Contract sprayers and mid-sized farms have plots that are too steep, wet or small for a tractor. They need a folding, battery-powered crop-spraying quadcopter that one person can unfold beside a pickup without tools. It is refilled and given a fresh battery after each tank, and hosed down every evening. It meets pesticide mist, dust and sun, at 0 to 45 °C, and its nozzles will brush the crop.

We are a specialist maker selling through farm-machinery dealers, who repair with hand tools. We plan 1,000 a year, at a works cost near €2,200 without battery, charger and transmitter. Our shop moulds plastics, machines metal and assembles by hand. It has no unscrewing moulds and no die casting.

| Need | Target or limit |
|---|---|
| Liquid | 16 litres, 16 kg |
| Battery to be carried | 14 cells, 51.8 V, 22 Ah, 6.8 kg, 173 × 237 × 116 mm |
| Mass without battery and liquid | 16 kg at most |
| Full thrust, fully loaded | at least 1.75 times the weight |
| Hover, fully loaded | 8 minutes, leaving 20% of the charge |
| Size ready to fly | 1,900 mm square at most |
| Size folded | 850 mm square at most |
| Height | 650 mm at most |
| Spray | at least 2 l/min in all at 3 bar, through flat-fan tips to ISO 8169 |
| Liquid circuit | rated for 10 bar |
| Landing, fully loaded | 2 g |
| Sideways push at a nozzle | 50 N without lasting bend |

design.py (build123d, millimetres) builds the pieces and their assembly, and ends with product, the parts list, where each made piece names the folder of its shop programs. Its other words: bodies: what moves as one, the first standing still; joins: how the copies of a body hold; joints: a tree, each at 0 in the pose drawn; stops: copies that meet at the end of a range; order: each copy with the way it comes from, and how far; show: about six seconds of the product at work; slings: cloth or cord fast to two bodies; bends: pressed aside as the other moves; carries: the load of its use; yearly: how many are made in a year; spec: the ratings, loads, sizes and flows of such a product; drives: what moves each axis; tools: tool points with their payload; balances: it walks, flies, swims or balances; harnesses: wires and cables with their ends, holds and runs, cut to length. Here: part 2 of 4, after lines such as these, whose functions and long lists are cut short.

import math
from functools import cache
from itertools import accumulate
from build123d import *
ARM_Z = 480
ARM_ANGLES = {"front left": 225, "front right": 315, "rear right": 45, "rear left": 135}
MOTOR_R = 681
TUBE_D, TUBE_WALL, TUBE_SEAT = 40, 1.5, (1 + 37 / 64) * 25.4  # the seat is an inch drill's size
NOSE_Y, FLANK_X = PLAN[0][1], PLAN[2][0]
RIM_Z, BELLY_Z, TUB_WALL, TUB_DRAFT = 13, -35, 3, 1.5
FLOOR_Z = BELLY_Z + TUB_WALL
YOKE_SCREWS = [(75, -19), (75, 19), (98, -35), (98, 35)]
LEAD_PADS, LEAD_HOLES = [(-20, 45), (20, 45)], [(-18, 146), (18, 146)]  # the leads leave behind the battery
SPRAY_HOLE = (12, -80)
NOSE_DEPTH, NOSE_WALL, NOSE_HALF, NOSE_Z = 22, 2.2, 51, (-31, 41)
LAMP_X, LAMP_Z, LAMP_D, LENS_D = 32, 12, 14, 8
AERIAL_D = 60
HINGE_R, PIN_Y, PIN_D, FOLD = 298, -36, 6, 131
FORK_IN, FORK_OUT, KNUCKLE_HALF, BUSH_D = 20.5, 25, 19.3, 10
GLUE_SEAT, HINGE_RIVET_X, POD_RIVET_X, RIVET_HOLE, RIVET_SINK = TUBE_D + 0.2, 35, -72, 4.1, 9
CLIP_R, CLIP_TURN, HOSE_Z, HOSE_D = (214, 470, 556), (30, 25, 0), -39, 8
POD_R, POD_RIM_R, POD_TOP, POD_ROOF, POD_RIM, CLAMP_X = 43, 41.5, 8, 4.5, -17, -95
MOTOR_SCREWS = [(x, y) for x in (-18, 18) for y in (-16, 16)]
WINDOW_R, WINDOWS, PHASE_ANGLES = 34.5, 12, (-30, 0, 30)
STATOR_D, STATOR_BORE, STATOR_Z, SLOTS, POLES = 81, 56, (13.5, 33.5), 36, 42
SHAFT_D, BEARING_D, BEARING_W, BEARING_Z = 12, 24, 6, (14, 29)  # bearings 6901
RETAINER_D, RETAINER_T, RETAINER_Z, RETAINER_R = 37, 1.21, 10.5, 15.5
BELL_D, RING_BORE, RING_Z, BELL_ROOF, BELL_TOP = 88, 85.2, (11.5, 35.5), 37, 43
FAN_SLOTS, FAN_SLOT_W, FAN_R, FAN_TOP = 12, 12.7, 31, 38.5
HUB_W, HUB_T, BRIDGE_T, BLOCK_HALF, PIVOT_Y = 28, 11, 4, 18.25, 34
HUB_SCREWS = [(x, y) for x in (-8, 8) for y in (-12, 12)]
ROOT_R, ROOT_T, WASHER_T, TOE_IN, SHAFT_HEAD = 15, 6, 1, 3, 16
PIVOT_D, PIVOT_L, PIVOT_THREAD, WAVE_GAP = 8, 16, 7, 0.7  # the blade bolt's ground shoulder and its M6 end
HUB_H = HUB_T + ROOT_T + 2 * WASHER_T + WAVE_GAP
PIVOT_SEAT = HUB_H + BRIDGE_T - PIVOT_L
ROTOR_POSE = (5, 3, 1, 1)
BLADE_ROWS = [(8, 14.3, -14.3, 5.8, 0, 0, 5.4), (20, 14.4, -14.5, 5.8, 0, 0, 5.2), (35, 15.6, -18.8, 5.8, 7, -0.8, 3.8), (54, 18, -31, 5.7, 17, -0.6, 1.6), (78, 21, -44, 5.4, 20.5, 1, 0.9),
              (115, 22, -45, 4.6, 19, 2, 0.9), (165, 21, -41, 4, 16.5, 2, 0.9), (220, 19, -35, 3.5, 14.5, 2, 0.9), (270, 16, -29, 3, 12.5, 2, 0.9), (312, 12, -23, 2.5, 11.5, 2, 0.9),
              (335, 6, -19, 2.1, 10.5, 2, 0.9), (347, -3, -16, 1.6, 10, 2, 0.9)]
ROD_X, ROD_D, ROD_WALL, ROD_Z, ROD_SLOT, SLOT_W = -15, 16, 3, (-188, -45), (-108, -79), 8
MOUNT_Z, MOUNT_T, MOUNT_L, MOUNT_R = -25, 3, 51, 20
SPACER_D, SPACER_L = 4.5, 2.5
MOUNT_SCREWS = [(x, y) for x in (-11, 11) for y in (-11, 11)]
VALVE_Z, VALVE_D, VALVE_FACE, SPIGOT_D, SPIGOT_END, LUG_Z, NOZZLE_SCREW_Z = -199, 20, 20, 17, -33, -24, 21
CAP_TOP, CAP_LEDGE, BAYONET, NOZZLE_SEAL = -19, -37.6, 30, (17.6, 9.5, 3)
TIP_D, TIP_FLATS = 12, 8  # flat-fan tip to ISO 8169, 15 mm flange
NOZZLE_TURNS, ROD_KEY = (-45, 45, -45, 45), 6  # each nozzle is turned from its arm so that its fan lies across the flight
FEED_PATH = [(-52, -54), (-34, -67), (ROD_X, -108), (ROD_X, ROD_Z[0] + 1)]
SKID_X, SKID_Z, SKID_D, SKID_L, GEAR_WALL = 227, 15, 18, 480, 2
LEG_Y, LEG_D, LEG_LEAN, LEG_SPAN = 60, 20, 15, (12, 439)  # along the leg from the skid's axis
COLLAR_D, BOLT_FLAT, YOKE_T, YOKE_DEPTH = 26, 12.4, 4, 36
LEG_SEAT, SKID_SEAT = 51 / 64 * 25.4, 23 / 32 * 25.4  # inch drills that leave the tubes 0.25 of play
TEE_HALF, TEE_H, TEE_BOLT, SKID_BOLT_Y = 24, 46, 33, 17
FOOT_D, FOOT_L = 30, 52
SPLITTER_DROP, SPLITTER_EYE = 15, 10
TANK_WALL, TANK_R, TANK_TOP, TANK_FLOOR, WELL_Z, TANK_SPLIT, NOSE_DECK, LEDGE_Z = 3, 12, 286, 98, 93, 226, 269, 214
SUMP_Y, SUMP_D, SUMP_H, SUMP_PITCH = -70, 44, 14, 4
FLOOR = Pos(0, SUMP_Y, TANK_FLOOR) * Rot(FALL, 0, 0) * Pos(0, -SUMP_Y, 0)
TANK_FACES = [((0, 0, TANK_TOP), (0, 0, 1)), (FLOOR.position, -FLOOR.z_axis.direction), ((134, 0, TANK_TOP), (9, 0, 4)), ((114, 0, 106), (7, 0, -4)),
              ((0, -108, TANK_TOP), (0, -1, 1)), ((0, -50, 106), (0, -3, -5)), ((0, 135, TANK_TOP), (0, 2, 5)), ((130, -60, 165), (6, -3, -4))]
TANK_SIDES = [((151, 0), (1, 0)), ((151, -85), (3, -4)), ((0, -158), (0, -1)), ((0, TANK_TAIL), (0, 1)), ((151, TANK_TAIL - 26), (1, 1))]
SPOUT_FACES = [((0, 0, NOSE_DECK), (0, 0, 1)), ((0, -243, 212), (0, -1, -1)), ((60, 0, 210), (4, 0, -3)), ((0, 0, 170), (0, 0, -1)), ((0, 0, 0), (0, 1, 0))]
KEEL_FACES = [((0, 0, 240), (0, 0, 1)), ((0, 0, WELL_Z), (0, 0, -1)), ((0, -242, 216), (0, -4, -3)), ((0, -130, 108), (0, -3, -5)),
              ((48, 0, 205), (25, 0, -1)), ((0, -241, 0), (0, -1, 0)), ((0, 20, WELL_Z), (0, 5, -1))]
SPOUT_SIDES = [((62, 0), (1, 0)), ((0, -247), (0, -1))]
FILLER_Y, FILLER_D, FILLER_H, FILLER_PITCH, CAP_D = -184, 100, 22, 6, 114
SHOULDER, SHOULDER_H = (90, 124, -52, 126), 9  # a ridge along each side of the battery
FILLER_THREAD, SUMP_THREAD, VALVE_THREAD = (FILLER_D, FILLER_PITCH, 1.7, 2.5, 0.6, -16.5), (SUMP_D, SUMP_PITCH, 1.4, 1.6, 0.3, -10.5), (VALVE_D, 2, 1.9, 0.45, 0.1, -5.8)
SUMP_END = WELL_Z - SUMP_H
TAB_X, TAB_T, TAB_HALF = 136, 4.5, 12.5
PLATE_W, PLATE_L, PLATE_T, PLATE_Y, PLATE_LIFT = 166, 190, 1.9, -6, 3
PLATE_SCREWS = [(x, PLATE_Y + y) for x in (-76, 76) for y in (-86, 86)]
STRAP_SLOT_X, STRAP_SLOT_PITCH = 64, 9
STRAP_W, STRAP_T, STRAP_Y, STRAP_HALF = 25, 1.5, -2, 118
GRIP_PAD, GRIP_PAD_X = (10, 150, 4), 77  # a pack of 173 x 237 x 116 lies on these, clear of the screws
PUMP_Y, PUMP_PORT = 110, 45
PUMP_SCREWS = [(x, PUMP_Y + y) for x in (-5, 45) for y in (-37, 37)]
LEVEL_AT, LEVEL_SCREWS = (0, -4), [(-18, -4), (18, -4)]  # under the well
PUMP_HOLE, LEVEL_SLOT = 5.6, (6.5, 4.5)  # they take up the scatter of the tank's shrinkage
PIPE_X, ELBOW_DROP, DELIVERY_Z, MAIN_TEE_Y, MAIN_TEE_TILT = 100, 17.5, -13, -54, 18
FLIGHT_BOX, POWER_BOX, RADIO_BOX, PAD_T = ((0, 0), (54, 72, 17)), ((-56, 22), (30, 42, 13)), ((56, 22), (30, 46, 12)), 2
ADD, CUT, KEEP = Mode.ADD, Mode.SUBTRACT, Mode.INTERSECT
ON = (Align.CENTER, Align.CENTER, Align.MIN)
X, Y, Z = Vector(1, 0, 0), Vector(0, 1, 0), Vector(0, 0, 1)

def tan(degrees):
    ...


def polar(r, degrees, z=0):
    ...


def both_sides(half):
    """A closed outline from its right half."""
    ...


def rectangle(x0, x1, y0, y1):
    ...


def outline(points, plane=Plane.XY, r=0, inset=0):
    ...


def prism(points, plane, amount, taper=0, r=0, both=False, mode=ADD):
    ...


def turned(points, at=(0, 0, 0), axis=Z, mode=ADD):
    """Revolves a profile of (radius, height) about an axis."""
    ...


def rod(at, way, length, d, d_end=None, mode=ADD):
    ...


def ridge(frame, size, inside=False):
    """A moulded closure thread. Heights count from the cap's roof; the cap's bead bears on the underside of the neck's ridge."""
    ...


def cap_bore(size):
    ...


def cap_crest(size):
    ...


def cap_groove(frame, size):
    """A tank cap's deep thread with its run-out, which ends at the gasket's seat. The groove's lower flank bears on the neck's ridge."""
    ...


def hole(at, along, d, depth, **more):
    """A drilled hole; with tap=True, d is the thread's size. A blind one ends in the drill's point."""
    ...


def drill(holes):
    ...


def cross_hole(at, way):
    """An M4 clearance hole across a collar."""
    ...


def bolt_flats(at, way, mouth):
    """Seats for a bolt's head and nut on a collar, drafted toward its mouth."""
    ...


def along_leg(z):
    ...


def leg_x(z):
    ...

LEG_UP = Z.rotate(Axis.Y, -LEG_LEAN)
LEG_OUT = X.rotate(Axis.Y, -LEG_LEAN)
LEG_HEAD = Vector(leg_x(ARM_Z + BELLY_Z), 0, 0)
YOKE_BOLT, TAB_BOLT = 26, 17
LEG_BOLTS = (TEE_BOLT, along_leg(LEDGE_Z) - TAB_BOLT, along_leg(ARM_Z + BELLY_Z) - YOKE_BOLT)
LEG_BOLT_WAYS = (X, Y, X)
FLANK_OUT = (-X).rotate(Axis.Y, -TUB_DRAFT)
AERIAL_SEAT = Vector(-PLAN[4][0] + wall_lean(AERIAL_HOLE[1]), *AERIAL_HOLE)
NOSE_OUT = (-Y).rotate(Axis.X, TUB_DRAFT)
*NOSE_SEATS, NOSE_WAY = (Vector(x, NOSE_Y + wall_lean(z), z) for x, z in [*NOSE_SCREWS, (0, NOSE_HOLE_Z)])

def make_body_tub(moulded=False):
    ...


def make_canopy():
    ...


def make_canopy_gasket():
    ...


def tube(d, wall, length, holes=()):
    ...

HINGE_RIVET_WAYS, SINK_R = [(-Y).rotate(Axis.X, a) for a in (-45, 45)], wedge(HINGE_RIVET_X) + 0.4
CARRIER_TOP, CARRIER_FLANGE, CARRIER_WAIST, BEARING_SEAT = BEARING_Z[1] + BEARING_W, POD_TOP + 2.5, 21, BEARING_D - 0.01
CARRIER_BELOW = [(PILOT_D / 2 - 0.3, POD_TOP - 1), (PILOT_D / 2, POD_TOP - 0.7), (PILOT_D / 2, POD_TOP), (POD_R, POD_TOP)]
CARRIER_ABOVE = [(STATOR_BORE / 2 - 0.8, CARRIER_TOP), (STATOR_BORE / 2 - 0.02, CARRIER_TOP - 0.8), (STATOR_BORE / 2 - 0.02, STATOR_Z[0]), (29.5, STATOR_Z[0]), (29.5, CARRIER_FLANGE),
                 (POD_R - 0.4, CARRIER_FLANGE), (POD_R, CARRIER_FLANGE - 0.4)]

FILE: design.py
RETAINER_SCREWS = [polar(RETAINER_R, a) for a in (0, 120, 240)]
CARRIER_HOLES = [*(hole((x, y, POD_TOP), Z, 4, 10, tap=True, blind=True) for x, y in MOTOR_SCREWS),
                 *(hole(p + Z * RETAINER_Z, Z, 2.5, 6, tap=True, blind=True) for p in RETAINER_SCREWS),
                 *(hole(polar(WINDOW_R, 360 * k / WINDOWS, POD_TOP), Z, 8.5, 6) for k in range(WINDOWS))]


def make_stator_carrier():
    seat, waist, recess = BEARING_SEAT / 2, CARRIER_WAIST / 2, RETAINER_D / 2 + 0.5
    with BuildPart() as carrier:
        turned([*CARRIER_BELOW, *reversed(CARRIER_ABOVE), (seat + 0.4, CARRIER_TOP), (seat, CARRIER_TOP - 0.4), (seat, BEARING_Z[1]), (waist, BEARING_Z[1]),
                (waist, BEARING_Z[0] + BEARING_W), (seat, BEARING_Z[0] + BEARING_W), (seat, RETAINER_Z + 0.4), (seat + 0.4, RETAINER_Z), (recess, RETAINER_Z), (recess, POD_TOP - 1)])
        drill(CARRIER_HOLES)
    return carrier.part


def make_bearing_cover():
    with BuildPart() as cover:
        Cylinder(RETAINER_D / 2, RETAINER_T, align=ON)
        with Locations(*RETAINER_SCREWS):
            Hole(1.4)
    return cover.part


BELL_SPIGOT = STATOR_Z[1] + 0.2
BELL_ABOVE = [(22, BELL_TOP), (BELL_D / 2 - 0.6, 41), (BELL_D / 2, 40.4), (BELL_D / 2, RING_Z[1])]
BELL_BELOW = [(RING_BORE / 2 - 0.3, BELL_SPIGOT), (RING_BORE / 2 - 0.03, BELL_SPIGOT + 0.3), (RING_BORE / 2 - 0.03, RING_Z[1])]
BELL_INSIDE = [(41.2, BELL_SPIGOT), (41.2, BELL_ROOF - 0.6), (40.6, BELL_ROOF), (SHAFT_D / 2, BELL_ROOF)]
BELL_HOLES = [hole((x, y, BELL_TOP), -Z, 3, 7.5, tap=True) for x, y in HUB_SCREWS]


def make_bell():
    with BuildPart() as bell:
        turned([(SHAFT_D / 2, BELL_TOP - 0.5), (SHAFT_D / 2 + 0.5, BELL_TOP), *BELL_ABOVE, *reversed(BELL_BELOW), *BELL_INSIDE])
        with BuildSketch(Plane.XY.offset(FAN_TOP)):
            with PolarLocations(FAN_R + 10, FAN_SLOTS):
                SlotCenterToCenter(20, FAN_SLOT_W)
        extrude(amount=BELL_SPIGOT - FAN_TOP, mode=CUT)
        drill(BELL_HOLES)
    return bell.part


def make_flux_ring():
    return tube(BELL_D, (BELL_D - RING_BORE) / 2, RING_Z[1] - RING_Z[0])


SHAFT_END, CLIP_GROOVE, CLIP_SLOT = 11.3, 11.5, 1.1  # groove for a DIN 471 circlip
SHAFT_PROFILE = [(5.5, SHAFT_END), (SHAFT_D / 2, SHAFT_END + 0.5), (SHAFT_D / 2, BELL_ROOF), (SHAFT_D / 2 + 0.02, BELL_ROOF + 0.5), (SHAFT_D / 2 + 0.02, BELL_TOP),
                 (SHAFT_HEAD / 2 - 0.02, BELL_TOP), (SHAFT_HEAD / 2 - 0.02, BELL_TOP + 2.5)]


def make_rotor_shaft():
    with BuildPart() as shaft:
        turned([(0, SHAFT_END), *SHAFT_PROFILE, (0, SHAFT_PROFILE[-1][1])])
        turned(rectangle(CLIP_GROOVE / 2, 7, BEARING_Z[0] - CLIP_SLOT, BEARING_Z[0]), mode=CUT)
    return shaft.part


def make_hub():
    with BuildPart() as hub:
        with BuildSketch():
            SlotCenterToCenter(2 * PIVOT_Y, HUB_W, rotation=90)
        extrude(amount=HUB_T)
        Box(HUB_W, 2 * BLOCK_HALF, HUB_H, align=ON)  # its ends stop the folded blades
        Hole(SHAFT_HEAD / 2)
        with Locations(*HUB_SCREWS):
            Hole(1.6)
        with GridLocations(1, 2 * PIVOT_Y, 1, 2):
            Hole(3)  # M6
        for s in (1, -1):  # the bolt's shoulder is tightened onto this seat
            rod((0, s * PIVOT_Y, PIVOT_SEAT), Z, HUB_T, PIVOT_D, mode=CUT)
    return hub.part


BRIDGE_WINDOW_Y, BRIDGE_WINDOW, BRIDGE_EYE = 21, (16, 7), 12


def make_bridge():
    with BuildPart() as bridge:
        with BuildSketch():
            SlotCenterToCenter(2 * PIVOT_Y, HUB_W, rotation=90)
            Circle(BRIDGE_EYE / 2, mode=CUT)
            with GridLocations(1, 2 * BRIDGE_WINDOW_Y, 1, 2):
                SlotOverall(*BRIDGE_WINDOW, mode=CUT)
            with Locations(*HUB_SCREWS):
                Circle(1.6, mode=CUT)
            with GridLocations(1, 2 * PIVOT_Y, 1, 2):
                Circle(PIVOT_D / 2, mode=CUT)
        extrude(amount=BRIDGE_T)
    return bridge.part


def blade_section(row):
    x, lead, trail, thick, angle, rise, land = row
    shape = [(0, 0), (0.05, 0.52), (0.15, 0.86), (0.32, 1), (0.55, 0.82), (0.8, 0.42), (1, 0)]  # share of the chord, share of the thickness

    def skin(side, share):
        return [(y := lead + (trail - lead) * u, rise + y * tan(angle) + side * (land / 2 + share * t * (thick - land))) for u, t in shape]

    camber = 0.48 if angle else 0  # outboard of the root the face is nearly flat
    back, face = skin(1, 0.5 + camber), skin(-1, 0.5 - camber)
    with BuildSketch(Plane.YZ.offset(x)) as section:
        with BuildLine():
            Spline(*back)
            ThreePointArc(back[-1], (trail - land / 8, rise + trail * tan(angle)), face[-1])
            Spline(*reversed(face))
            ThreePointArc(face[0], (lead + land / 8, rise + lead * tan(angle)), back[0])
        make_face()
    return section.sketch


BLADE_HOLES = [hole((0, 0, ROOT_T / 2), -Z, BUSH_D, ROOT_T + 4, ream=True)]


@cache
def make_blade_ccw(moulded=False):
    with BuildPart() as blade:
        with BuildSketch() as root:
            with BuildLine():
                Polyline((0, -ROOT_R), (17, -ROOT_R), (17, ROOT_R), (0, ROOT_R))
                ThreePointArc((0, ROOT_R), (-ROOT_R, 0), (0, -ROOT_R))
            make_face()
            fillet(root.vertices().group_by(Axis.X)[-1], 3)
        extrude(amount=ROOT_T / 2, taper=1, both=True)
        loft([blade_section(row) for row in BLADE_ROWS])
        rod((0, 0, -ROOT_T / 2), Z, ROOT_T, BUSH_D - 0.6, BUSH_D - 0.8, CUT)
        if not moulded:
            drill(BLADE_HOLES)
    return blade.part


def make_blade_cw(moulded=False):
    with BuildPart() as blade:
        mirror(make_blade_ccw(moulded), about=Plane.XZ)
    return blade.part


# ---- Nozzles

def make_rod_mount():
    grip, seat = ROD_D / 2 - 0.1, ROD_Z[1] - MOUNT_Z
    with BuildPart() as mount:
        turned([(7, 0), (MOUNT_R, 0), (MOUNT_R - 0.1, -MOUNT_T), (12, -MOUNT_T), (11.3, -4), (10.8, 7 - MOUNT_L), (9.5, 6 - MOUNT_L), (9.5, -MOUNT_L), (grip, -MOUNT_L), (grip, seat), (6.7, seat)])
        prism(rectangle(-9, -5.5, 0.1 - SLOT_W / 2, SLOT_W / 2 - 0.1), Plane.XY.offset(seat), -ROD_KEY)  # keys the rod
        with Locations(*MOUNT_SCREWS):
            Hole(SPACER_D / 2)
    return mount.part


def make_mount_ring():
    with BuildPart() as ring:
        add(tube(2 * MOUNT_R, 7.7, RETAINER_T))
        with Locations(*MOUNT_SCREWS):
            Hole(1.65)
    return ring.part


ROD_HOLES = [hole(polar(ROD_D / 2, 90 + a, VALVE_Z + NOZZLE_SCREW_Z - ROD_Z[0]), polar(-1, 90 + a), 3, ROD_WALL + 1.5, tap=True) for a in NOZZLE_TURNS[:2]]


def make_drop_rod():
    with BuildPart() as piece:
        add(tube(ROD_D, ROD_WALL, ROD_Z[1] - ROD_Z[0], ROD_HOLES))
        with BuildSketch(Plane.YZ):  # the feed hose enters here
            with Locations((0, sum(ROD_SLOT) / 2 - ROD_Z[0])):
                SlotOverall(ROD_SLOT[1] - ROD_SLOT[0], SLOT_W, rotation=90)
            with Locations((0, ROD_Z[1] - ROD_Z[0])):  # notch for the mount's key
                SlotCenterToCenter(2 * ROD_KEY, SLOT_W, rotation=90)
        extrude(amount=-ROD_D, mode=CUT)
    return piece.part


NOZZLE_TOP, NOZZLE_R, VALVE_ROOT = 27, 10.5, VALVE_D / 2 - VALVE_THREAD[3]
VALVE_SEAT = Location(Plane((-VALVE_FACE, 0, 0), z_dir=-X))


def nozzle_ways():
    """Inlet, valve chamber and outlet: liquid passes from the ring over the seat, under the diaphragm."""
    floor = ROD_Z[0] - VALVE_Z
    with BuildPart() as inlet:
        turned([(0, 3.8), (1.2, 3.8), (1.35, floor + 10), (2.05, floor + 10), (2.18, floor + 9), (2.25, floor),
                (ROD_D / 2 + 0.11, floor), (ROD_D / 2 + 0.27, NOZZLE_TOP), (0, NOZZLE_TOP)])
    with BuildPart() as chamber:
        turned([(3.5, 5.2), (7.2, 5.2), (7.5, VALVE_FACE), (3.2, VALVE_FACE)], axis=-X)
        rod((0, 0, 5.3), -X, 9, 2.2, 2.4)
        rod((0, 0, 0), -X, VALVE_FACE, 3, 3.5)
    with BuildPart() as outlet:
        turned([(0, 2), (2.8, 2), (3.2, -14), (5, -16), (5.3, SPIGOT_END), (0, SPIGOT_END)])
    return inlet.part, chamber.part, outlet.part


def make_nozzle_body():
    with BuildPart() as body:
        turned([(0, NOZZLE_TOP), (NOZZLE_R, NOZZLE_TOP), (NOZZLE_R, 10.5), (5.8, 8), (5.8, -13), (SPIGOT_D / 2, -15), (SPIGOT_D / 2, SPIGOT_END), (0, SPIGOT_END)])
        turned([(0, 0), (5.2, 0), (9.2, 3.5), (9.2, 10), (VALVE_ROOT, 11), (VALVE_ROOT, VALVE_FACE), (0, VALVE_FACE)], axis=-X)
        ridge(VALVE_SEAT, VALVE_THREAD)
        for s in (1, -1):  # bayonet lugs
            rod((0, 7 * s, LUG_Z), Y * s, 4, 3.6, 3.5)
        for way in nozzle_ways():
            add(way, mode=CUT)
        turned([(0, 6), (1.6, 6), (1.65, NOZZLE_R - 0.5), (3, NOZZLE_R - 0.5), (3.1, NOZZLE_R + 1), (0, NOZZLE_R + 1)], (0, 0, NOZZLE_SCREW_Z), Y, CUT)
    return body.part


DIAPHRAGM_D, DIAPHRAGM_T, PLUNGER_T, SPRING_ROOM, VALVE_LIFT = VALVE_D + 0.5, 1, 1.5, 10, 0.8


def make_valve_cap():
    r = cap_bore(VALVE_THREAD) / 2
    with BuildPart() as cap:
        turned([(r + 0.1, -8), (12.4, -8), (12.1, 3), (9.4, 4), (9, SPRING_ROOM + 1), (8, SPRING_ROOM + 2), (0, SPRING_ROOM + 2), (0, SPRING_ROOM), (4.2, SPRING_ROOM), (4.4, SPRING_ROOM - 1),
                (6.8, SPRING_ROOM - 1), (7.2, 0.8), (r + 0.02, 0.8)])
        ridge(Pos(), VALVE_THREAD, inside=True)
        with Locations((0, 0, -8)), PolarLocations(12.2, 12, 15):
            Cone(1.5, 1.2, 10.5, align=ON)
    return cap.part


def make_diaphragm():
    with BuildPart() as disc:
        Cylinder(DIAPHRAGM_D / 2, DIAPHRAGM_T, align=ON)
    return disc.part


def make_valve_plunger():  # its stem meets the cap and so limits the diaphragm's lift
    stem = SPRING_ROOM - DIAPHRAGM_T - VALVE_LIFT
    with BuildPart() as plunger:
        turned([(0, 0), (6, 0), (5.9, PLUNGER_T), (3.2, PLUNGER_T), (3, stem), (1.7, stem), (1.5, PLUNGER_T), (0, PLUNGER_T)])
    return plunger.part


SPRING_D, SPRING_WIRE, SPRING_FITTED, SPRING_FREE = 8, 0.7, SPRING_ROOM - DIAPHRAGM_T - PLUNGER_T, 11.5


def make_valve_spring():
    return tube(SPRING_D, SPRING_WIRE, SPRING_FITTED)


def bayonet_window():
    with BuildPart() as window:
        edge = [(-7.6, -2.6), (7.3, -2.6), (7.3, 1.95), (3.4, 1.95), (2.4, 1.7), (-2.5, 1.95), (-7.6, 1.95)]  # the lug rides over a ramp and drops in behind it
        prism([(y, LUG_Z + z) for y, z in edge], Plane.YZ.offset(16), -12, taper=1)
    return window.part


def make_nozzle_cap():
    r = SPIGOT_D / 2
    window = bayonet_window()
    with BuildPart() as cap:
        turned([(r + 0.3, CAP_TOP), (13.5, CAP_TOP), (13.2, -30), (11.4, -32), (11, -40), (9.6, -41), (9.3, -47), (7.2, -47), (7, -40), (0, -40), (0, CAP_LEDGE), (r + 0.1, CAP_LEDGE)])
        with BuildSketch(Plane.XY.offset(CAP_LEDGE)):  # this slot takes the tip's flats
            Circle(TIP_D / 2 + 0.2)
            Rectangle(2 * TIP_D, TIP_FLATS + 0.2, rotation=BAYONET - 90, mode=KEEP)
        extrude(amount=-3, mode=CUT)
        for s in (1, -1):  # finger wings
            prism(rectangle(-1.6, 1.6, *sorted((s * 10, s * 16))), Plane.XY.offset(CAP_TOP), -21, taper=1)
        with PolarLocations(0, 2):
            add(window, mode=CUT)
        with PolarLocations(9.2, 2, -BAYONET):
            rod((0, 0, CAP_TOP), -Z, 4, 5.4, 5.2, CUT)
    return cap.part


def flat_seal(d, bore, thick):
    return tube(d, (d - bore) / 2, thick)


def make_nozzle_seal():
    return flat_seal(*NOZZLE_SEAL)


# ---- Landing gear

YOKE_SEAT = along_leg(ARM_Z + BELLY_Z) - LEG_SPAN[1]
YOKE_SOCKETS = [LEG_HEAD + Y * y for y in (-LEG_Y, LEG_Y)]
SPLITTER_SCREW = LEG_HEAD - LEG_UP * (SPLITTER_DROP + SPLITTER_EYE) + Y * SPLITTER_EYE
YOKE_HOLES = [
    *(hole(p - LEG_UP * YOKE_DEPTH, LEG_UP, LEG_SEAT, YOKE_DEPTH - YOKE_SEAT, blind=True, countersink=21.2) for p in YOKE_SOCKETS),
    *(cross_hole(p - LEG_UP * YOKE_BOLT, LEG_OUT) for p in YOKE_SOCKETS),
    *(hole((x, y, 0), -Z, 4.5, YOKE_T + 2) for x, y in YOKE_SCREWS),
    hole(SPLITTER_SCREW + LEG_OUT * 2, -LEG_OUT, 3.2, 6),
]


def make_leg_yoke(moulded=False):
    square = Plane(LEG_HEAD, x_dir=LEG_OUT, z_dir=LEG_UP)
    with BuildPart() as yoke:
        half = [(-42, 26), (-14, 75), (15, 75), (15, 46), (7, 34)]
        prism([*half, *((x, -y) for x, y in reversed(half))], square.offset(14), -24, taper=1, r=7)
        split(bisect_by=Plane.XY.offset(-YOKE_T))
        prism(rectangle(-2, 2, -LEG_Y, LEG_Y), square.offset(2), -34, taper=0.6)
        fillet(yoke.edges(Select.NEW), YOKE_T / 2)
        for p in YOKE_SOCKETS:
            rod(p - LEG_UP * YOKE_DEPTH, LEG_UP, YOKE_DEPTH + 5, COLLAR_D, COLLAR_D + 1)
            rod(p - LEG_UP * YOKE_DEPTH, LEG_UP, YOKE_DEPTH - YOKE_SEAT, 19.7, 18.8, CUT)
            rod(p - LEG_UP * (YOKE_SEAT + 1), LEG_UP, 12, 17.8, 17.5, CUT)
            bolt_flats(p - LEG_UP * YOKE_BOLT, LEG_OUT, -LEG_UP)
        split(bisect_by=Plane.XY, keep=Keep.BOTTOM)
        if not moulded:
            drill(YOKE_HOLES)
    return yoke.part


LEG_HOLES = [hole(way * LEG_D / 2 + Z * (s - LEG_SPAN[0]), -way, 4.2, LEG_D + 2) for s, way in zip(LEG_BOLTS, LEG_BOLT_WAYS)]
SKID_HOLES = [hole((SKID_D / 2, 0, SKID_L / 2 + s * (LEG_Y + SKID_BOLT_Y)), -X, 4.2, SKID_D + 2) for s in (1, -1)]


def make_leg():
    return tube(LEG_D, GEAR_WALL, LEG_SPAN[1] - LEG_SPAN[0], LEG_HOLES)


def make_skid():
    return tube(SKID_D, GEAR_WALL, SKID_L, SKID_HOLES)


TEE_BOLTS = (Z * TEE_BOLT, Y * SKID_BOLT_Y)
TEE_HOLES = [hole((0, TEE_HALF, 0), -Y, SKID_SEAT, 2 * TEE_HALF + 1, countersink=19.2), hole((0, 0, TEE_H), -Z, LEG_SEAT, TEE_H - LEG_SPAN[0], blind=True, countersink=21.2),
             *(cross_hole(p, X) for p in TEE_BOLTS)]
TEE_CORE = (17.2, 17.7)


def make_skid_tee(moulded=False):
    with BuildPart() as tee:
        rod((0, -TEE_HALF, 0), Y, 2 * TEE_HALF, COLLAR_D - 2)
        turned([(0, 0), (10.5, 0), (COLLAR_D / 2 - 0.2, 18), (COLLAR_D / 2 - 0.2, TEE_H), (0, TEE_H)])
        for s in (1, -1):
            rod(TEE_BOLTS[0] + X * s * BOLT_FLAT, X * s, 2, 9, 9.5, CUT)
            rod(TEE_BOLTS[1] + X * s * BOLT_FLAT, -X * s, 2, 9, 9.5)
            rod((0, 0, 0), Y * s, TEE_HALF, *TEE_CORE, CUT)
        turned([(0, 0), (8.2, 0), (8.4, LEG_SPAN[0]), (9.5, LEG_SPAN[0]), (9.85, TEE_H), (0, TEE_H)], mode=CUT)
        if not moulded:
            drill(TEE_HOLES)
    return tee.part


def make_skid_foot():
    r, grip = FOOT_D / 2, SKID_D / 2 - 0.15
    with BuildPart() as foot:
        turned([(0, 6), (r, 6), (r, 14 - FOOT_L), (r - 3.5, 6 - FOOT_L), (grip, 6 - FOOT_L), (grip, 0), (0, 0)])
        fillet(foot.edges().sort_by(Axis.Z)[-1], 8)
    return foot.part


TAB_REACH = leg_x(LEDGE_Z) - TAB_X
TAB_COLLAR = 26
# The wide hole takes up the scatter of the tank's shrinkage
TAB_HOLES = [hole(LEG_UP * -TAB_COLLAR, LEG_UP, LEG_SEAT, TAB_COLLAR + 6, countersink=21.2), cross_hole(LEG_UP * -TAB_BOLT, Y), hole((-TAB_REACH, 0, 0), -Z, 7, TAB_T + 3)]


def make_tank_tab(moulded=False):  # a bracket on the leg; the tank stands on it
    square, tip = Plane((0, 0, 0), x_dir=LEG_OUT, z_dir=LEG_UP).offset(16), -TAB_REACH - 10
    with BuildPart() as cheeks:
        for y in (-10.6, 10.6):
            prism(rectangle(tip + 1, -5, y - 1.8, y + 1.8), square, -42, taper=0.6)
        prism([(tip - 4, 1), (tip - 4, -TAB_T), (4, 2 - TAB_COLLAR), (4, 1)], Plane.XZ, 20, both=True, mode=KEEP)
    with BuildPart() as tab:
        prism(rectangle(tip, 0, -TAB_HALF, TAB_HALF), square, -24, taper=0.6, r=1)
        split(bisect_by=Plane.XY.offset(-TAB_T))
        add(cheeks.part)
        rod(LEG_UP * 5, -LEG_UP, TAB_COLLAR + 5, COLLAR_D + 1.2, COLLAR_D + 0.5)
        rod(LEG_UP * 5, -LEG_UP, TAB_COLLAR + 5, 19.8, 19.1, CUT)
        bolt_flats(LEG_UP * -TAB_BOLT, Y, -LEG_UP)
        split(bisect_by=Plane.XY, keep=Keep.BOTTOM)
        if not moulded:
            drill(TAB_HOLES)
    return tab.part


# ---- Tank

def faceted(faces, sides, r, inset):
    """A convex body with rounded edges; its sides lean in both ways from the mould's parting."""
    faces = faces + [((*p, TANK_SPLIT), Vector(*n).normalized() + Z * s * tan(2)) for p, n in sides for s in (1, -1)]
    with BuildPart() as body:
        Box(900, 900, 900)
        for point, way in faces:
            point, way = Vector(point), Vector(way).normalized()
            for s in (1, -1) if way.X else (1,):
                split(bisect_by=Plane((s * point.X, point.Y, point.Z), z_dir=(s * way.X, way.Y, way.Z)).offset(-r), keep=Keep.BOTTOM)
        offset(amount=r - inset, kind=Kind.ARC)
    return body.part


TAB_SCREWS = [(s * TAB_X, s * y) for s in (1, -1) for y in (-LEG_Y, LEG_Y)]
TANK_INSERTS = [*((Vector(x, y, LEDGE_Z), Z, 6, 9.5) for x, y in TAB_SCREWS), *((Vector(x, y, TANK_TOP), -Z, 5, 8.5) for x, y in PLATE_SCREWS),
                *(((FLOOR * Pos(x, y)).position, FLOOR.z_axis.direction, 5, 8.5) for x, y in PUMP_SCREWS), *((Vector(x, y, WELL_Z), Z, 5, 8.5) for x, y in LEVEL_SCREWS)]
TANK_NECKS = [(Vector(0, FILLER_Y, NOSE_DECK), Z, FILLER_D, FILLER_H), (Vector(0, SUMP_Y, SUMP_END + SUMP_H), -Z, SUMP_D, SUMP_H)]
NECK_LIP, SEAL_T, SPONGE_T, SEAL_GAP = 7, 2, 3, 2


@cache
def tank_form(inset=0):
    """The tank's outside, or the room that lies inset within it."""
    with BuildPart() as ledges:  # recesses from below, whose roofs stand on the tabs
        for y in (-LEG_Y, LEG_Y):
            prism(rectangle(TAB_X - 18 - inset, 190, y - TAB_HALF - 6 - inset, y + TAB_HALF + 6 + inset), Plane.XY.offset(LEDGE_Z - 110), 110 + inset, taper=1.2)
        fillet(ledges.edges(), 3 + inset)
        mirror(about=Plane.YZ)
    with BuildPart() as shoulders:
        extrude(outline(rectangle(*SHOULDER), Plane.XY.offset(TANK_TOP - 5), 12, inset), SHOULDER_H + 5 - inset, taper=15)
        fillet(shoulders.edges().group_by(Axis.Z)[-1], 5 - inset)
        mirror(about=Plane.YZ)
    with BuildPart() as form:
        add(faceted(TANK_FACES, TANK_SIDES, TANK_R, inset))
        for faces, sides, r in ((SPOUT_FACES, SPOUT_SIDES, 8), (KEEL_FACES, [], 7)):
            add(faceted(faces, sides, r, inset))
            fillet(form.edges(Select.NEW), 2 + inset)
        add(ledges.part, mode=CUT)
        add(shoulders.part)
        for (at, way, d, h), size in zip(TANK_NECKS, (FILLER_THREAD, SUMP_THREAD)):
            r, root = d / 2 - size[3] - inset, 0.5 + 0.6 * inset
            turned([(0, -6), (r + root, -6), (r + root, -inset), (r + 0.005 * h, root - inset), (r - 0.005 * h, h - inset), (0, h - inset)], at, way)
            if not inset:
                ridge(Location(Plane(at + way * (h + SEAL_GAP), X, way)), size)
        for at, way, d, depth in TANK_INSERTS:  # the wall closes round each insert
            r, end = d / 2 + inset, depth + inset
            turned([(0, 0), (r, 0), (r, end - 0.2 - 0.6 * inset), (r - 0.2 - 0.6 * inset, end), (0, end)], at, way, CUT)
        chin = Plane(KEEL_FACES[2][0], x_dir=X, z_dir=KEEL_FACES[2][1])
        with Locations(chin), Locations(*((s * x, y, 7.6) for s in (1, -1) for x, y in ((31, -10), (36, -38)))):  # marks for a radar's bracket
            Sphere(9 + inset, rotation=(90, 0, 0), mode=CUT)
    return form.part


def make_tank():  # holds 16 litres up to the filler's neck
    with BuildPart() as tank:
        add(tank_form())
        add(tank_form(TANK_WALL), mode=CUT)
        for at, way, d, h in TANK_NECKS:
            rod(at + way * h, -way, TANK_WALL + 1, d - 2 * NECK_LIP, mode=CUT)
    return tank.part


CAP_T, CAP_SKIRT, SUMP_SKIRT, VENT_H = 3, 20, 13, 8
# Closed-cell EPDM sponge, which a hand-tight cap squeezes by a third
FILLER_GASKET, SUMP_GASKET = ((cap_crest(size) + 0.4, size[0] - 2 * NECK_LIP, SPONGE_T) for size in (FILLER_THREAD, SUMP_THREAD))

def make_filler_cap(moulded=False):
    r, out = cap_crest(FILLER_THREAD) / 2, CAP_D / 2 - 3.8
    with BuildPart() as rib:
        prism(rectangle(-3, 3.2, -2.2, 2.2), Plane.XY, CAP_SKIRT - 3, taper=1, r=1.5)
    with BuildPart() as fin:
        prism(rectangle(30, out - 2, -1.3, 1.3), Plane.XY.offset(1), CAP_T + 4, taper=2)
    with BuildPart() as cap:
        turned([(r + 0.1, 2 - CAP_SKIRT), (r + 2.8, -CAP_SKIRT), (CAP_D / 2, -CAP_SKIRT), (CAP_D / 2 - 0.1, 2.5 - CAP_SKIRT), (out, 3 - CAP_SKIRT), (out - 0.4, 1), (out - 2.4, CAP_T), (45, CAP_T), (44.5, CAP_T + 0.8), (42.5, CAP_T + 0.8),
                (42, CAP_T), (39, CAP_T), (38.5, CAP_T + 0.8), (36.5, CAP_T + 0.8), (36, CAP_T), (16, CAP_T), (15, CAP_T + 1), (6.1, CAP_T + 1), (6, VENT_H), (3, VENT_H), (3, VENT_H - 3), (3.6, VENT_H - 3), (3.8, 0), (r - 0.15, 0)])
        with Locations((0, 0, 2 - CAP_SKIRT)), PolarLocations(out, 18, 0):
            add(rib.part)
        with PolarLocations(0, 4, 45):
            add(fin.part)
        if not moulded:
            cap_groove(Pos(), FILLER_THREAD)
    return cap.part


def make_filler_gasket():
    return flat_seal(*FILLER_GASKET)


CAP_Z = NOSE_DECK + FILLER_H + SEAL_GAP
TETHER_W, TETHER_T, TETHER_TOP, TETHER_LOOP = 12, 1.5, CAP_Z + CAP_T + 1.2 - NOSE_DECK, 59
TETHER_RINGS = [(FILLER_D + 10, FILLER_D - 2 * FILLER_THREAD[3] - 0.4), (28, 12.6)]  # round the neck, round the cap's post
TETHER_R = (TETHER_TOP - TETHER_T) / 2


def make_tether():
    with BuildPart() as tether:
        for z, (d, bore) in zip((0, TETHER_TOP), TETHER_RINGS):
            with BuildSketch(Plane.XY.offset(z)):
                Circle(d / 2)
                Rectangle(TETHER_W, TETHER_LOOP, align=(Align.CENTER, Align.MAX))
                Circle(bore / 2, mode=CUT)
            extrude(amount=TETHER_T)
        strap = outline(rectangle(-TETHER_W / 2, TETHER_W / 2, 0, TETHER_T), Plane.XZ.offset(TETHER_LOOP))
        revolve(strap, Axis((0, -TETHER_LOOP, TETHER_T + TETHER_R), -X), 180)
    return tether.part


OUTLET_D, OUTLET_PITCH, OUTLET_L = 13.16, 1.337, 8  # G1/4
SUMP_CAP_Z = SUMP_END - SEAL_GAP


def make_sump_cap(moulded=False):
    r, out = cap_crest(SUMP_THREAD) / 2, SUMP_D / 2 + 3
    with BuildPart() as rib:
        prism(rectangle(-1, 1.8, -1.6, 1.6), Plane.XY.offset(SUMP_SKIRT), -SUMP_SKIRT - 1, taper=1, r=0.7)
    with BuildPart() as cap:
        turned([(r + 0.1, SUMP_SKIRT - 1.3), (r + 1.9, SUMP_SKIRT), (out + 0.3, SUMP_SKIRT), (out, -2), (out - 1, -CAP_T), (10.4, -CAP_T), (10, -OUTLET_L), (5.5, -OUTLET_L), (5.6, 0), (r - 0.1, 0)])
        with PolarLocations(out, 12):
            add(rib.part)
        if not moulded:
            Hole(OUTLET_D / 2)
            cap_groove(Rot(180, 0, 0), SUMP_THREAD)
    return cap.part


def make_sump_gasket():
    return flat_seal(*SUMP_GASKET)


def make_battery_plate():
    with BuildPart() as plate:
        with BuildSketch():
            RectangleRounded(PLATE_W, PLATE_L, 7)
            with Locations((0, PLATE_L / 2 - 18)):
                Circle(44)
            with Locations((0, PLATE_L / 2 + 10)):
                Circle(6, mode=CUT)
            for s in (1, -1):
                with Locations((s * 30, -4)), GridLocations(1, 19, 1, 8):
                    SlotOverall(44, 5, rotation=-s * 42, mode=CUT)
                with Locations((s * STRAP_SLOT_X, 0)), GridLocations(STRAP_SLOT_PITCH, 60, 2, 3):  # strap slots
                    SlotOverall(34, 4, rotation=90, mode=CUT)
            with Locations(*((x, y - PLATE_Y) for x, y in PLATE_SCREWS)):
                Circle(2.8, mode=CUT)  # wide, for the scatter of the tank's shrinkage
        extrude(amount=PLATE_T)
    return plate.part


# ---- Bought parts

SOCKET_HEADS = {3: (5.5, 3, 2.5), 4: (7, 4, 3), 5: (8.5, 5, 4)}  # ISO 4762: head, height, key
BUTTON_HEADS = {2.5: (4.7, 1.35, 1.5), 3: (5.7, 1.65, 2), 4: (7.6, 2.2, 2.5)}  # ISO 7380
LOCK_NUTS = {3: (5.5, 2.4, 4), 4: (7, 3.2, 5), 5: (8, 4.7, 6.2)}  # ISO 10511: flats, hexagon, height


def hexagon(flats, z, amount, mode=ADD):
    with BuildSketch(Plane.XY.offset(z)) as sketch:
        RegularPolygon(flats / 2, 6, major_radius=False)
    extrude(sketch.sketch, amount, mode=mode)


@cache
def cap_screw(d, length):
    head, high, key = SOCKET_HEADS[d]
    with BuildPart() as screw:
        turned([(0, -length), (0.38 * d, -length), (d / 2, 0.12 * d - length), (d / 2, 0), (head / 2, 0), (head / 2, 0.9 * high), (0.45 * head, high), (0, high)])
        hexagon(key, high, -0.55 * high, CUT)
    return screw.part


@cache
def button_screw(d, length):
    head, high, key = BUTTON_HEADS[d]
    with BuildPart() as screw:
        turned([(0, -length), (0.38 * d, -length), (d / 2, 0.12 * d - length), (d / 2, 0), (head / 2, 0), (head / 2, 0.2 * high), (0.41 * head, 0.65 * high), (0.24 * head, high), (0, high)])
        hexagon(key, high, -0.6 * high, CUT)
    return screw.part


def make_motor_screw():  # ISO 10642 M4 x 12
    with BuildPart() as screw:
        turned([(0, -12), (1.5, -12), (2, -11.5), (2, -2.48), (4.48, 0), (0, 0)])
        hexagon(2.5, 0, -1.8, CUT)
    return screw.part


def make_blade_bolt():
    r, end = PIVOT_D / 2 - 0.015, -PIVOT_L - PIVOT_THREAD
    with BuildPart() as bolt:
        turned([(0, 2.5), (5.7, 2.5), (6.5, 1.7), (6.5, 0), (r, 0), (r, 0.3 - PIVOT_L), (r - 0.3, -PIVOT_L), (3, -PIVOT_L), (3, end + 0.6), (2.4, end), (0, end)])
        hexagon(4, 2.5, -3.5, CUT)
    return bolt.part


SUNK_HEAD = 7.5


def blind_rivet(grip, sunk=False):
    head = [(1.2, 0), (SUNK_HEAD / 2, 0), (2, 2 - SUNK_HEAD / 2)] if sunk else [(1.2, 1.5), (2.8, 1.2), (4, 0.5), (4, 0), (2, 0)]
    return lathed((0, -2), (1.2, -2), *head, (2, -grip), (2.8, -grip - 0.8), (2.8, -grip - 2), (2, -grip - 3.5), (0, -grip - 3.5))


@cache
def lock_nut(d):
    flats, high, top = LOCK_NUTS[d]
    with BuildPart() as nut:
        hexagon(flats, 0, high)
        rod((0, 0, high), Z, top - high, 0.94 * flats, 0.8 * flats)
        Hole(d / 2)
    return nut.part


@cache
def ring(bore, d, length):
    return tube(d, (d - bore) / 2, length)


def lathed(*profile):
    with BuildPart() as piece:
        turned(profile)
    return piece.part


GLANDS = {12: (15, 16.7, 22, 17), 16: (19, 21.2, 25, 22)}  # flats, dome, height, flats of the lock nut
GLAND_THREAD, GLAND_PITCH, GLAND_NUT_T = 8, 1.5, 5


def gland(d, cable):  # drawn tight on its cable
    flats, dome, high, _ = GLANDS[d]
    with BuildPart() as piece:
        turned([(0, -GLAND_THREAD), (d / 2, -GLAND_THREAD), (d / 2, 0), (0.4 * flats, 0), (0.4 * flats, 5.5), (dome / 2, 5.5), (dome / 2, high - 6), (0.4 * flats, high), (0, high)])
        hexagon(flats, 0, 3.5)
        Hole(cable / 2 + 0.1)
    return piece.part


def gland_nut(d):
    with BuildPart() as nut:
        hexagon(GLANDS[d][3], 0, GLAND_NUT_T)
        Hole(d / 2)
    return nut.part


SINTERED_BUSH_BORE = 6  # shaft diameter
SINTERED_BUSH_OD = 10  # outside diameter
SINTERED_BUSH_L = 10  # length
SINTERED_BUSH_CH = 0.3  # chamfers


def make_sintered_bush_bush():
    with BuildPart() as bush:
        Cylinder(SINTERED_BUSH_OD / 2, SINTERED_BUSH_L, align=(Align.CENTER, Align.CENTER, Align.MIN))
        Cylinder(SINTERED_BUSH_BORE / 2, 3 * SINTERED_BUSH_L, mode=Mode.SUBTRACT)
        chamfer(bush.edges().filter_by(GeomType.CIRCLE), SINTERED_BUSH_CH)
    return bush.part


EXTERNAL_CIRCLIP_T = 1  # ring thickness
EXTERNAL_CIRCLIP_LUG = 3.3  # height of the lugs, across the ring
EXTERNAL_CIRCLIP_B = 1.8  # ring's width opposite the gap
EXTERNAL_CIRCLIP_HOLE = 1.7  # plier holes
EXTERNAL_CIRCLIP_WIDE = 3.4  # width of a lug, along the ring
EXTERNAL_CIRCLIP_GROOVE = 11.5  # groove diameter
EXTERNAL_CIRCLIP_GAP = 3.3  # gap between the lugs, fitted


def make_external_circlip_ring():
    inner = EXTERNAL_CIRCLIP_GROOVE / 2  # it sits on the groove's floor
    across = EXTERNAL_CIRCLIP_GAP / 2 + EXTERNAL_CIRCLIP_WIDE / 2  # from the middle to a plier hole
    with BuildPart() as ring:
        with BuildSketch() as flat:
            with Locations((0, 0.2 * EXTERNAL_CIRCLIP_B)):
                Circle(inner + 0.8 * EXTERNAL_CIRCLIP_B)  # off centre: the ring thins towards its lugs
            with Locations((-across, -0.6 * inner), (across, -0.6 * inner)):
                Rectangle(EXTERNAL_CIRCLIP_WIDE, inner + EXTERNAL_CIRCLIP_LUG, align=(Align.CENTER, Align.MAX))
            Circle(inner + EXTERNAL_CIRCLIP_LUG, mode=Mode.INTERSECT)
            Circle(inner, mode=Mode.SUBTRACT)
            Rectangle(EXTERNAL_CIRCLIP_GAP, inner + 2 * EXTERNAL_CIRCLIP_LUG, align=(Align.CENTER, Align.MAX), mode=Mode.SUBTRACT)
            fillet(flat.vertices(), 0.15 * EXTERNAL_CIRCLIP_B)
            down = math.sqrt((inner + EXTERNAL_CIRCLIP_LUG - EXTERNAL_CIRCLIP_HOLE) ** 2 - across**2)
            with Locations((-across, -down), (across, -down)):
                Circle(EXTERNAL_CIRCLIP_HOLE / 2, mode=Mode.SUBTRACT)  # for the pliers
        extrude(amount=EXTERNAL_CIRCLIP_T)
    return ring.part


PIN_THREAD = 9.5


def make_hinge_pin():
    end = -2 * FORK_OUT
    with BuildPart() as pin:
        turned([(0, 4.5), (4.6, 4.5), (5, 4), (5, 0), (PIN_D / 2 - 0.015, 0), (PIN_D / 2 - 0.015, end), (2.5, end), (2.5, end - PIN_THREAD), (0, end - PIN_THREAD)])
        hexagon(3, 4.5, -2.5, CUT)
    return pin.part


END_TURN = 2


def make_stator():
    low, high = STATOR_Z
    with BuildPart() as stator:
        with BuildSketch(Plane.XY.offset(low)):
            Circle(STATOR_D / 2)
            Circle(STATOR_BORE / 2, mode=CUT)
            with PolarLocations(36.5, SLOTS, 180 / SLOTS):
                Rectangle(10, 0.6, mode=CUT)
        extrude(amount=high - low)
        with BuildSketch(Plane.XY.offset(low - END_TURN)):
            with PolarLocations(35, SLOTS):
                Rectangle(8, 4.6)
        extrude(amount=high - low + 2 * END_TURN)
    return stator.part


def make_magnets():
    with BuildPart() as magnets:
        with BuildSketch(Plane.XY.offset(STATOR_Z[0])):
            Circle(RING_BORE / 2 - 0.02)
            Circle(STATOR_D / 2 + 0.35, mode=CUT)
            with PolarLocations(STATOR_D / 2, POLES):
                Rectangle(3.2, 1, mode=CUT)
        extrude(amount=STATOR_Z[1] - STATOR_Z[0])
    return magnets.part


def make_ear_clamp():
    with BuildPart() as clamp:
        with BuildSketch():
            Circle(10.1)
            with Locations((11, 0)):
                Rectangle(3.5, 4)
            Circle(9.4, mode=CUT)
        extrude(amount=5)
    return clamp.part


def sieve(d, thick, pitch, count):
    with BuildPart() as disc:
        Cylinder(d / 2, thick, align=ON)
        with GridLocations(pitch, pitch, count, count):
            Box(0.8 * pitch, 0.8 * pitch, 3 * thick, mode=CUT)
    return disc.part


def make_sump_strainer():
    with BuildPart() as thimble:
        turned([(12, 0), (15.5, 0), (15.5, 1), (13, 1), (13, 45), (0, 45), (0, 44), (12, 44)])
        with Locations(*((0, 0, 6 + 11 * k) for k in range(4))), PolarLocations(12.5, 10):
            Box(4, 6, 9, mode=CUT)
    return thimble.part


def make_spray_tip():  # its fan lies along its flats
    with BuildPart() as tip:
        turned([(2.5, 2), (7.5, 2), (7.5, 0), (TIP_D / 2, 0), (TIP_D / 2, -9), (4.7, -13), (3.5, -15), (0.7, -15), (0.7, -13), (2.5, -11)])
        for s in (1, -1):
            prism(rectangle(-8, 8, *sorted((s * TIP_FLATS / 2, s * 8))), Plane.XY, -16, mode=CUT)
        prism([(-1.2, -15.1), (1.2, -15.1), (0, -13.2)], Plane.YZ, 6, both=True, mode=CUT)
    return tip.part


def make_vent():
    with BuildPart() as vent:
        turned([(0, 2), (2, 2), (2, -5.5), (2.7, -5.5), (3.35, -3.4), (3.35, -3.05), (2.95, -3.05), (2.95, 0), (9, 0), (9, 2.6), (4, 3.5), (0, 3.5)])
        prism(rectangle(-10, 10, -1.8, 1.8), Plane.XY.offset(0.6), 1.4, mode=CUT)
    return vent.part


def make_battery_strap():
    slot, under, low = STRAP_SLOT_X + STRAP_SLOT_PITCH / 2 - 0.5, -PLATE_T - STRAP_T, GRIP_PAD[2] + 0.1
    top = low + 2 * STRAP_T + 1
    loop = both_sides([(slot, under), (slot, low), (STRAP_HALF, low), (STRAP_HALF, top)])
    with BuildPart() as strap:
        with BuildSketch(Plane.XZ):
            Polygon(*loop, align=None)
            offset(amount=-STRAP_T, kind=Kind.INTERSECTION, mode=CUT)
            Polygon(*rectangle(-STRAP_HALF, 90, top, top + STRAP_T), align=None)
        extrude(amount=STRAP_W / 2, both=True)
        for s in (1, -1):  # buckle and keeper
            prism(rectangle(*sorted((s * (STRAP_HALF - 9), s * (STRAP_HALF + 1))), low, top + 4), Plane.XZ, STRAP_W / 2 + 4, r=2, both=True)
    return strap.part


def make_feed_hose():
    with BuildPart() as hose:
        with BuildLine(Plane.XZ) as path:
            FilletPolyline(*FEED_PATH, radius=30)
        with BuildSketch(Plane(path.wire() @ 0, z_dir=path.wire() % 0)):
            Circle(3)
            Circle(2, mode=CUT)
        sweep()
    return hose.part


def push_in_port(way, hose, body, reach, depth, at=(0, 0, 0)):
    """One leg of a push-in fitting with its release collar."""
    turned([(0, 0), (0.43 * body, 0), (0.43 * body, reach - depth), (body / 2, reach - depth + 1), (body / 2, reach - 3), (hose / 2 + 1, reach - 3), (hose / 2 + 1, reach - 1.6),
            (0.46 * body, reach - 1.6), (0.46 * body, reach), (0, reach)], at, way)


def push_in_bore(way, hose, reach, depth, at=(0, 0, 0)):
    turned([(0, -2), (0.33 * hose, -2), (0.33 * hose, reach - depth), (hose / 2, reach - depth), (hose / 2, reach), (0, reach)], at, way, CUT)


TEE_REACH, TEE_DEPTH, ELBOW_REACH, ELBOW_DEPTH, UNION_REACH, UNION_DEPTH = 22, 14, 30, 18, 15, 11


def make_hose_tee():
    with BuildPart() as tee:
        for way, body in ((X, 14.6), (-X, 14.6), (Y, 14.2)):
            push_in_port(way, HOSE_D, body, TEE_REACH, TEE_DEPTH)
        rod((SPLITTER_EYE, SPLITTER_EYE, -7.7), Z, 15.4, 7)
        rod((SPLITTER_EYE, SPLITTER_EYE, -7.7), Z, 15.4, 3.2, mode=CUT)
        for way in (X, -X):
            push_in_bore(way, HOSE_D, TEE_REACH, TEE_DEPTH)
        rod((0, 0, 0), Y, TEE_REACH, 5, mode=CUT)
        rod((0, TEE_REACH, 0), -Y, TEE_DEPTH, HOSE_D, mode=CUT)
    return tee.part


def make_hose_union():
    with BuildPart() as union:
        for way, hose, body in ((Z, HOSE_D, 14.6), (-Z, 6, 12.4)):
            push_in_port(way, hose, body, UNION_REACH, UNION_DEPTH)
        for way, hose in ((Z, HOSE_D), (-Z, 6)):
            push_in_bore(way, hose, UNION_REACH, UNION_DEPTH)
    return union.part


def elbow(threaded):
    with BuildPart() as piece:
        Sphere(9.6, rotation=(90, 0, 200))
        push_in_port(X, 12, 21, ELBOW_REACH, ELBOW_DEPTH)
        if threaded:
            rod((0, 0, 0), Z, 12, 17)
            hexagon(18, 12, ELBOW_DROP - 12)
            rod((0, 0, ELBOW_DROP), Z, 7, OUTLET_D)
            rod((0, 0, 0), Z, 30, 7.6, mode=CUT)
        else:
            push_in_port(Z, 12, 20.6, ELBOW_REACH, ELBOW_DEPTH)
            rod((0, 0, 0), Z, 30, 7.6, mode=CUT)
            rod((0, 0, ELBOW_REACH), -Z, ELBOW_DEPTH, 12, mode=CUT)
        push_in_bore(X, 12, ELBOW_REACH, ELBOW_DEPTH)
    return piece.part


PIPE_Z = SUMP_CAP_Z - OUTLET_L - ELBOW_DROP
_, BEND_Y, INLET_Z = (FLOOR.inverse() * Pos(0, SUMP_Y, PIPE_Z)).position  # from the second elbow on, all lies along the tank's floor
PORT_Y, PORT_DEPTH, PUMP_FOOT = PUMP_Y - PUMP_PORT, 15, 3
METER_START, METER_SEAT = BEND_Y + ELBOW_REACH - ELBOW_DEPTH, 100


def make_pump():
    with BuildPart() as pump:
        prism(rectangle(-14, 60, -44, 44), Plane.XY, -PUMP_FOOT, r=6)
        prism(rectangle(0, 58, -10, 10), Plane.XY, -10)
        turned([(0, -14), (22, -14), (26, -10), (26, 26), (28, 28), (28, 58), (0, 58)], (0, 0, -32), X)
        prism(rectangle(-28, 28, -58, -3), Plane.YZ.offset(58), 54, r=4)
        for z, hose, body in ((INLET_Z, 12, 20), (DELIVERY_Z, HOSE_D, 14)):
            push_in_port(-Y, hose, body, 22, PORT_DEPTH, (PIPE_X, 22 - PUMP_PORT, z))
            push_in_bore(-Y, hose, 30, PORT_DEPTH, (PIPE_X, 30 - PUMP_PORT, z))
        rod((PIPE_X - 5, 0, -31), X, 10, 46, mode=CUT)  # valve chamber
        for x, y in PUMP_SCREWS:
            rod((x, y - PUMP_Y, 0), -Z, PUMP_FOOT, PUMP_HOLE, mode=CUT)
    return pump.part


def make_flow_meter():
    return lathed((4, 0), (6, 0), (6, 30), (11, 32), (11, 62), (15, 66), (15, 80), (14, 81), (14, 97), (15, 98), (15, 112), (10, 116), (6, 116), (6, METER_SEAT), (4, METER_SEAT))


def make_level_sensor():
    with BuildPart() as sensor:
        with BuildSketch():
            SlotOverall(48, 12)
            with Locations(*((x - LEVEL_AT[0], 0) for x, _ in LEVEL_SCREWS)):
                SlotOverall(*LEVEL_SLOT, mode=CUT)
        extrude(amount=-PUMP_FOOT)
        rod((0, 0, 0), -Z, 12, 26)
    return sensor.part


def case(size, r=3):
    with BuildPart() as box:
        Box(*size, align=ON)
        fillet(box.edges().filter_by(Axis.Z), r)
    return box.part


def make_aerial():
    r = AERIAL_D / 2
    with BuildPart() as aerial:
        turned([(0, 0), (r - 4, 0), (r, 5), (r - 2, 12), (19, 15), (18.5, 14), (17.5, 14), (17, 15.4), (0, 15.4)])
        fillet(aerial.edges().filter_by(GeomType.CIRCLE).sort_by(SortBy.RADIUS)[-2:], 3)
        prism([(0, -27), (2.5, -4), (-2.5, -4)], Plane.XY.offset(11), 5)  # a rib points forward
    return aerial.part


def make_camera():
    with BuildPart() as camera:
        rod((0, 0, 0), -Z, NOSE_WALL, LENS_D)
        prism(rectangle(-7, 7, -7, 7), Plane.XY.offset(-NOSE_WALL), -8, r=1)
    return camera.part


# ---- Places

def at(point, z=Z, x=None):
    return Location(Plane(point, x_dir=x, z_dir=z))


BODY = Pos(0, 0, ARM_Z)
NOSE = BODY * Pos(0, NOSE_Y, 0)
LEAD_GLANDS, SPRAY_GLAND = [BODY * at((x, y, BELLY_Z), -Z) for x, y in LEAD_HOLES], BODY * Pos(*SPRAY_HOLE, FLOOR_Z)
AERIAL_GLAND, NOSE_GLAND = (BODY * at(p - out * TUB_WALL, -out) for p, out in ((AERIAL_SEAT, FLANK_OUT), (NOSE_WAY, NOSE_OUT)))
ARMS = [BODY * Rot(0, 0, a) for a in ARM_ANGLES.values()]
CLIPS = [at((r, 0, 0), X, Y) * Rot(0, 0, -turn) for r, turn in zip(CLIP_R, CLIP_TURN)]
HINGES = [arm * Pos(HINGE_R, 0, 0) for arm in ARMS]
PODS = [arm * Pos(MOTOR_R, 0, 0) for arm in ARMS]
ROTORS = [pod * Rot(0, 0, a) for pod, a in zip(PODS, ROTOR_POSE)]
NOZZLES = [pod * Pos(ROD_X, 0, VALVE_Z) * Rot(0, 0, turn) for pod, turn in zip(PODS, NOZZLE_TURNS)]
VALVES = [nozzle * VALVE_SEAT for nozzle in NOZZLES]
BLADE_Z = BELL_TOP + HUB_T + WASHER_T + ROOT_T / 2
BRIDGE_TOP = BELL_TOP + HUB_H + BRIDGE_T
BLADES = [Pos(0, s * PIVOT_Y, BLADE_Z) * Rot(0, 0, 180 + s * TOE_IN) for s in (1, -1)]
SIDES = [Rot(0, 0, 0), Rot(0, 0, 180)]
SKIDS = [side * at((SKID_X, 0, SKID_Z), LEG_UP, LEG_OUT) for side in SIDES]
LEGS = [skid * Pos(0, y, 0) for skid in SKIDS for y in (-LEG_Y, LEG_Y)]
TEES = [leg * Rot(0, 0, turn) for leg, turn in zip(LEGS, (180, 0, 180, 0))]
YOKES = [side * Pos(0, 0, ARM_Z + BELLY_Z) for side in SIDES]
RIB_FACE = 1.76
SPLITTERS = [yoke * at(LEG_HEAD - LEG_UP * SPLITTER_DROP - LEG_OUT * (RIB_FACE + 7.7), -LEG_OUT, Y) for yoke in YOKES]
MAIN_TEE = FLOOR * Pos(PIPE_X, MAIN_TEE_Y, DELIVERY_Z) * Rot(0, -MAIN_TEE_TILT, 0)
FEED_START = Vector(FEED_PATH[0][0], 0, FEED_PATH[0][1])
FEED_WAY = (FEED_START - Vector(FEED_PATH[1][0], 0, FEED_PATH[1][1])).normalized()
UNIONS = [pod * at(FEED_START + FEED_WAY * (UNION_REACH - UNION_DEPTH), FEED_WAY) for pod in PODS]
PLATE_TOP = TANK_TOP + PLATE_LIFT + PLATE_T
PUMP_FEET = [FLOOR * at((x, y, -PUMP_FOOT), -Z) for x, y in PUMP_SCREWS]
AVIONICS = (FLIGHT_BOX, POWER_BOX, RADIO_BOX)
SUNK_RIVET_R, TUBE_BORE_R = SINK_R - (RIVET_SINK - SUNK_HEAD) / 2, TUBE_D / 2 - TUBE_WALL
SUCTION_START, DELIVERY_START = ELBOW_REACH - ELBOW_DEPTH, MAIN_TEE_Y + TEE_REACH - TEE_DEPTH
GEAR_BOLTS = [frame * at(Z * s, way) for frames in zip(LEGS, TEES) for frame, s, way in zip(frames, LEG_BOLTS, LEG_BOLT_WAYS)]
GEAR_BOLTS += [leg * at(p, X) for leg, s in zip(LEGS, (-1, 1, -1, 1)) for p in (Z * LEG_BOLTS[2], Y * s * SKID_BOLT_Y)]


def copies(piece, frames, *places):
    return [frame * place * piece for frame in frames for place in places or [Pos()]]


if __name__ == "__main__":
    assembly = Compound(children=[
        BODY * make_body_tub(),  # Body tub-1
        BODY * make_canopy(),  # Canopy-1
        BODY * make_canopy_gasket(),  # Canopy gasket-1
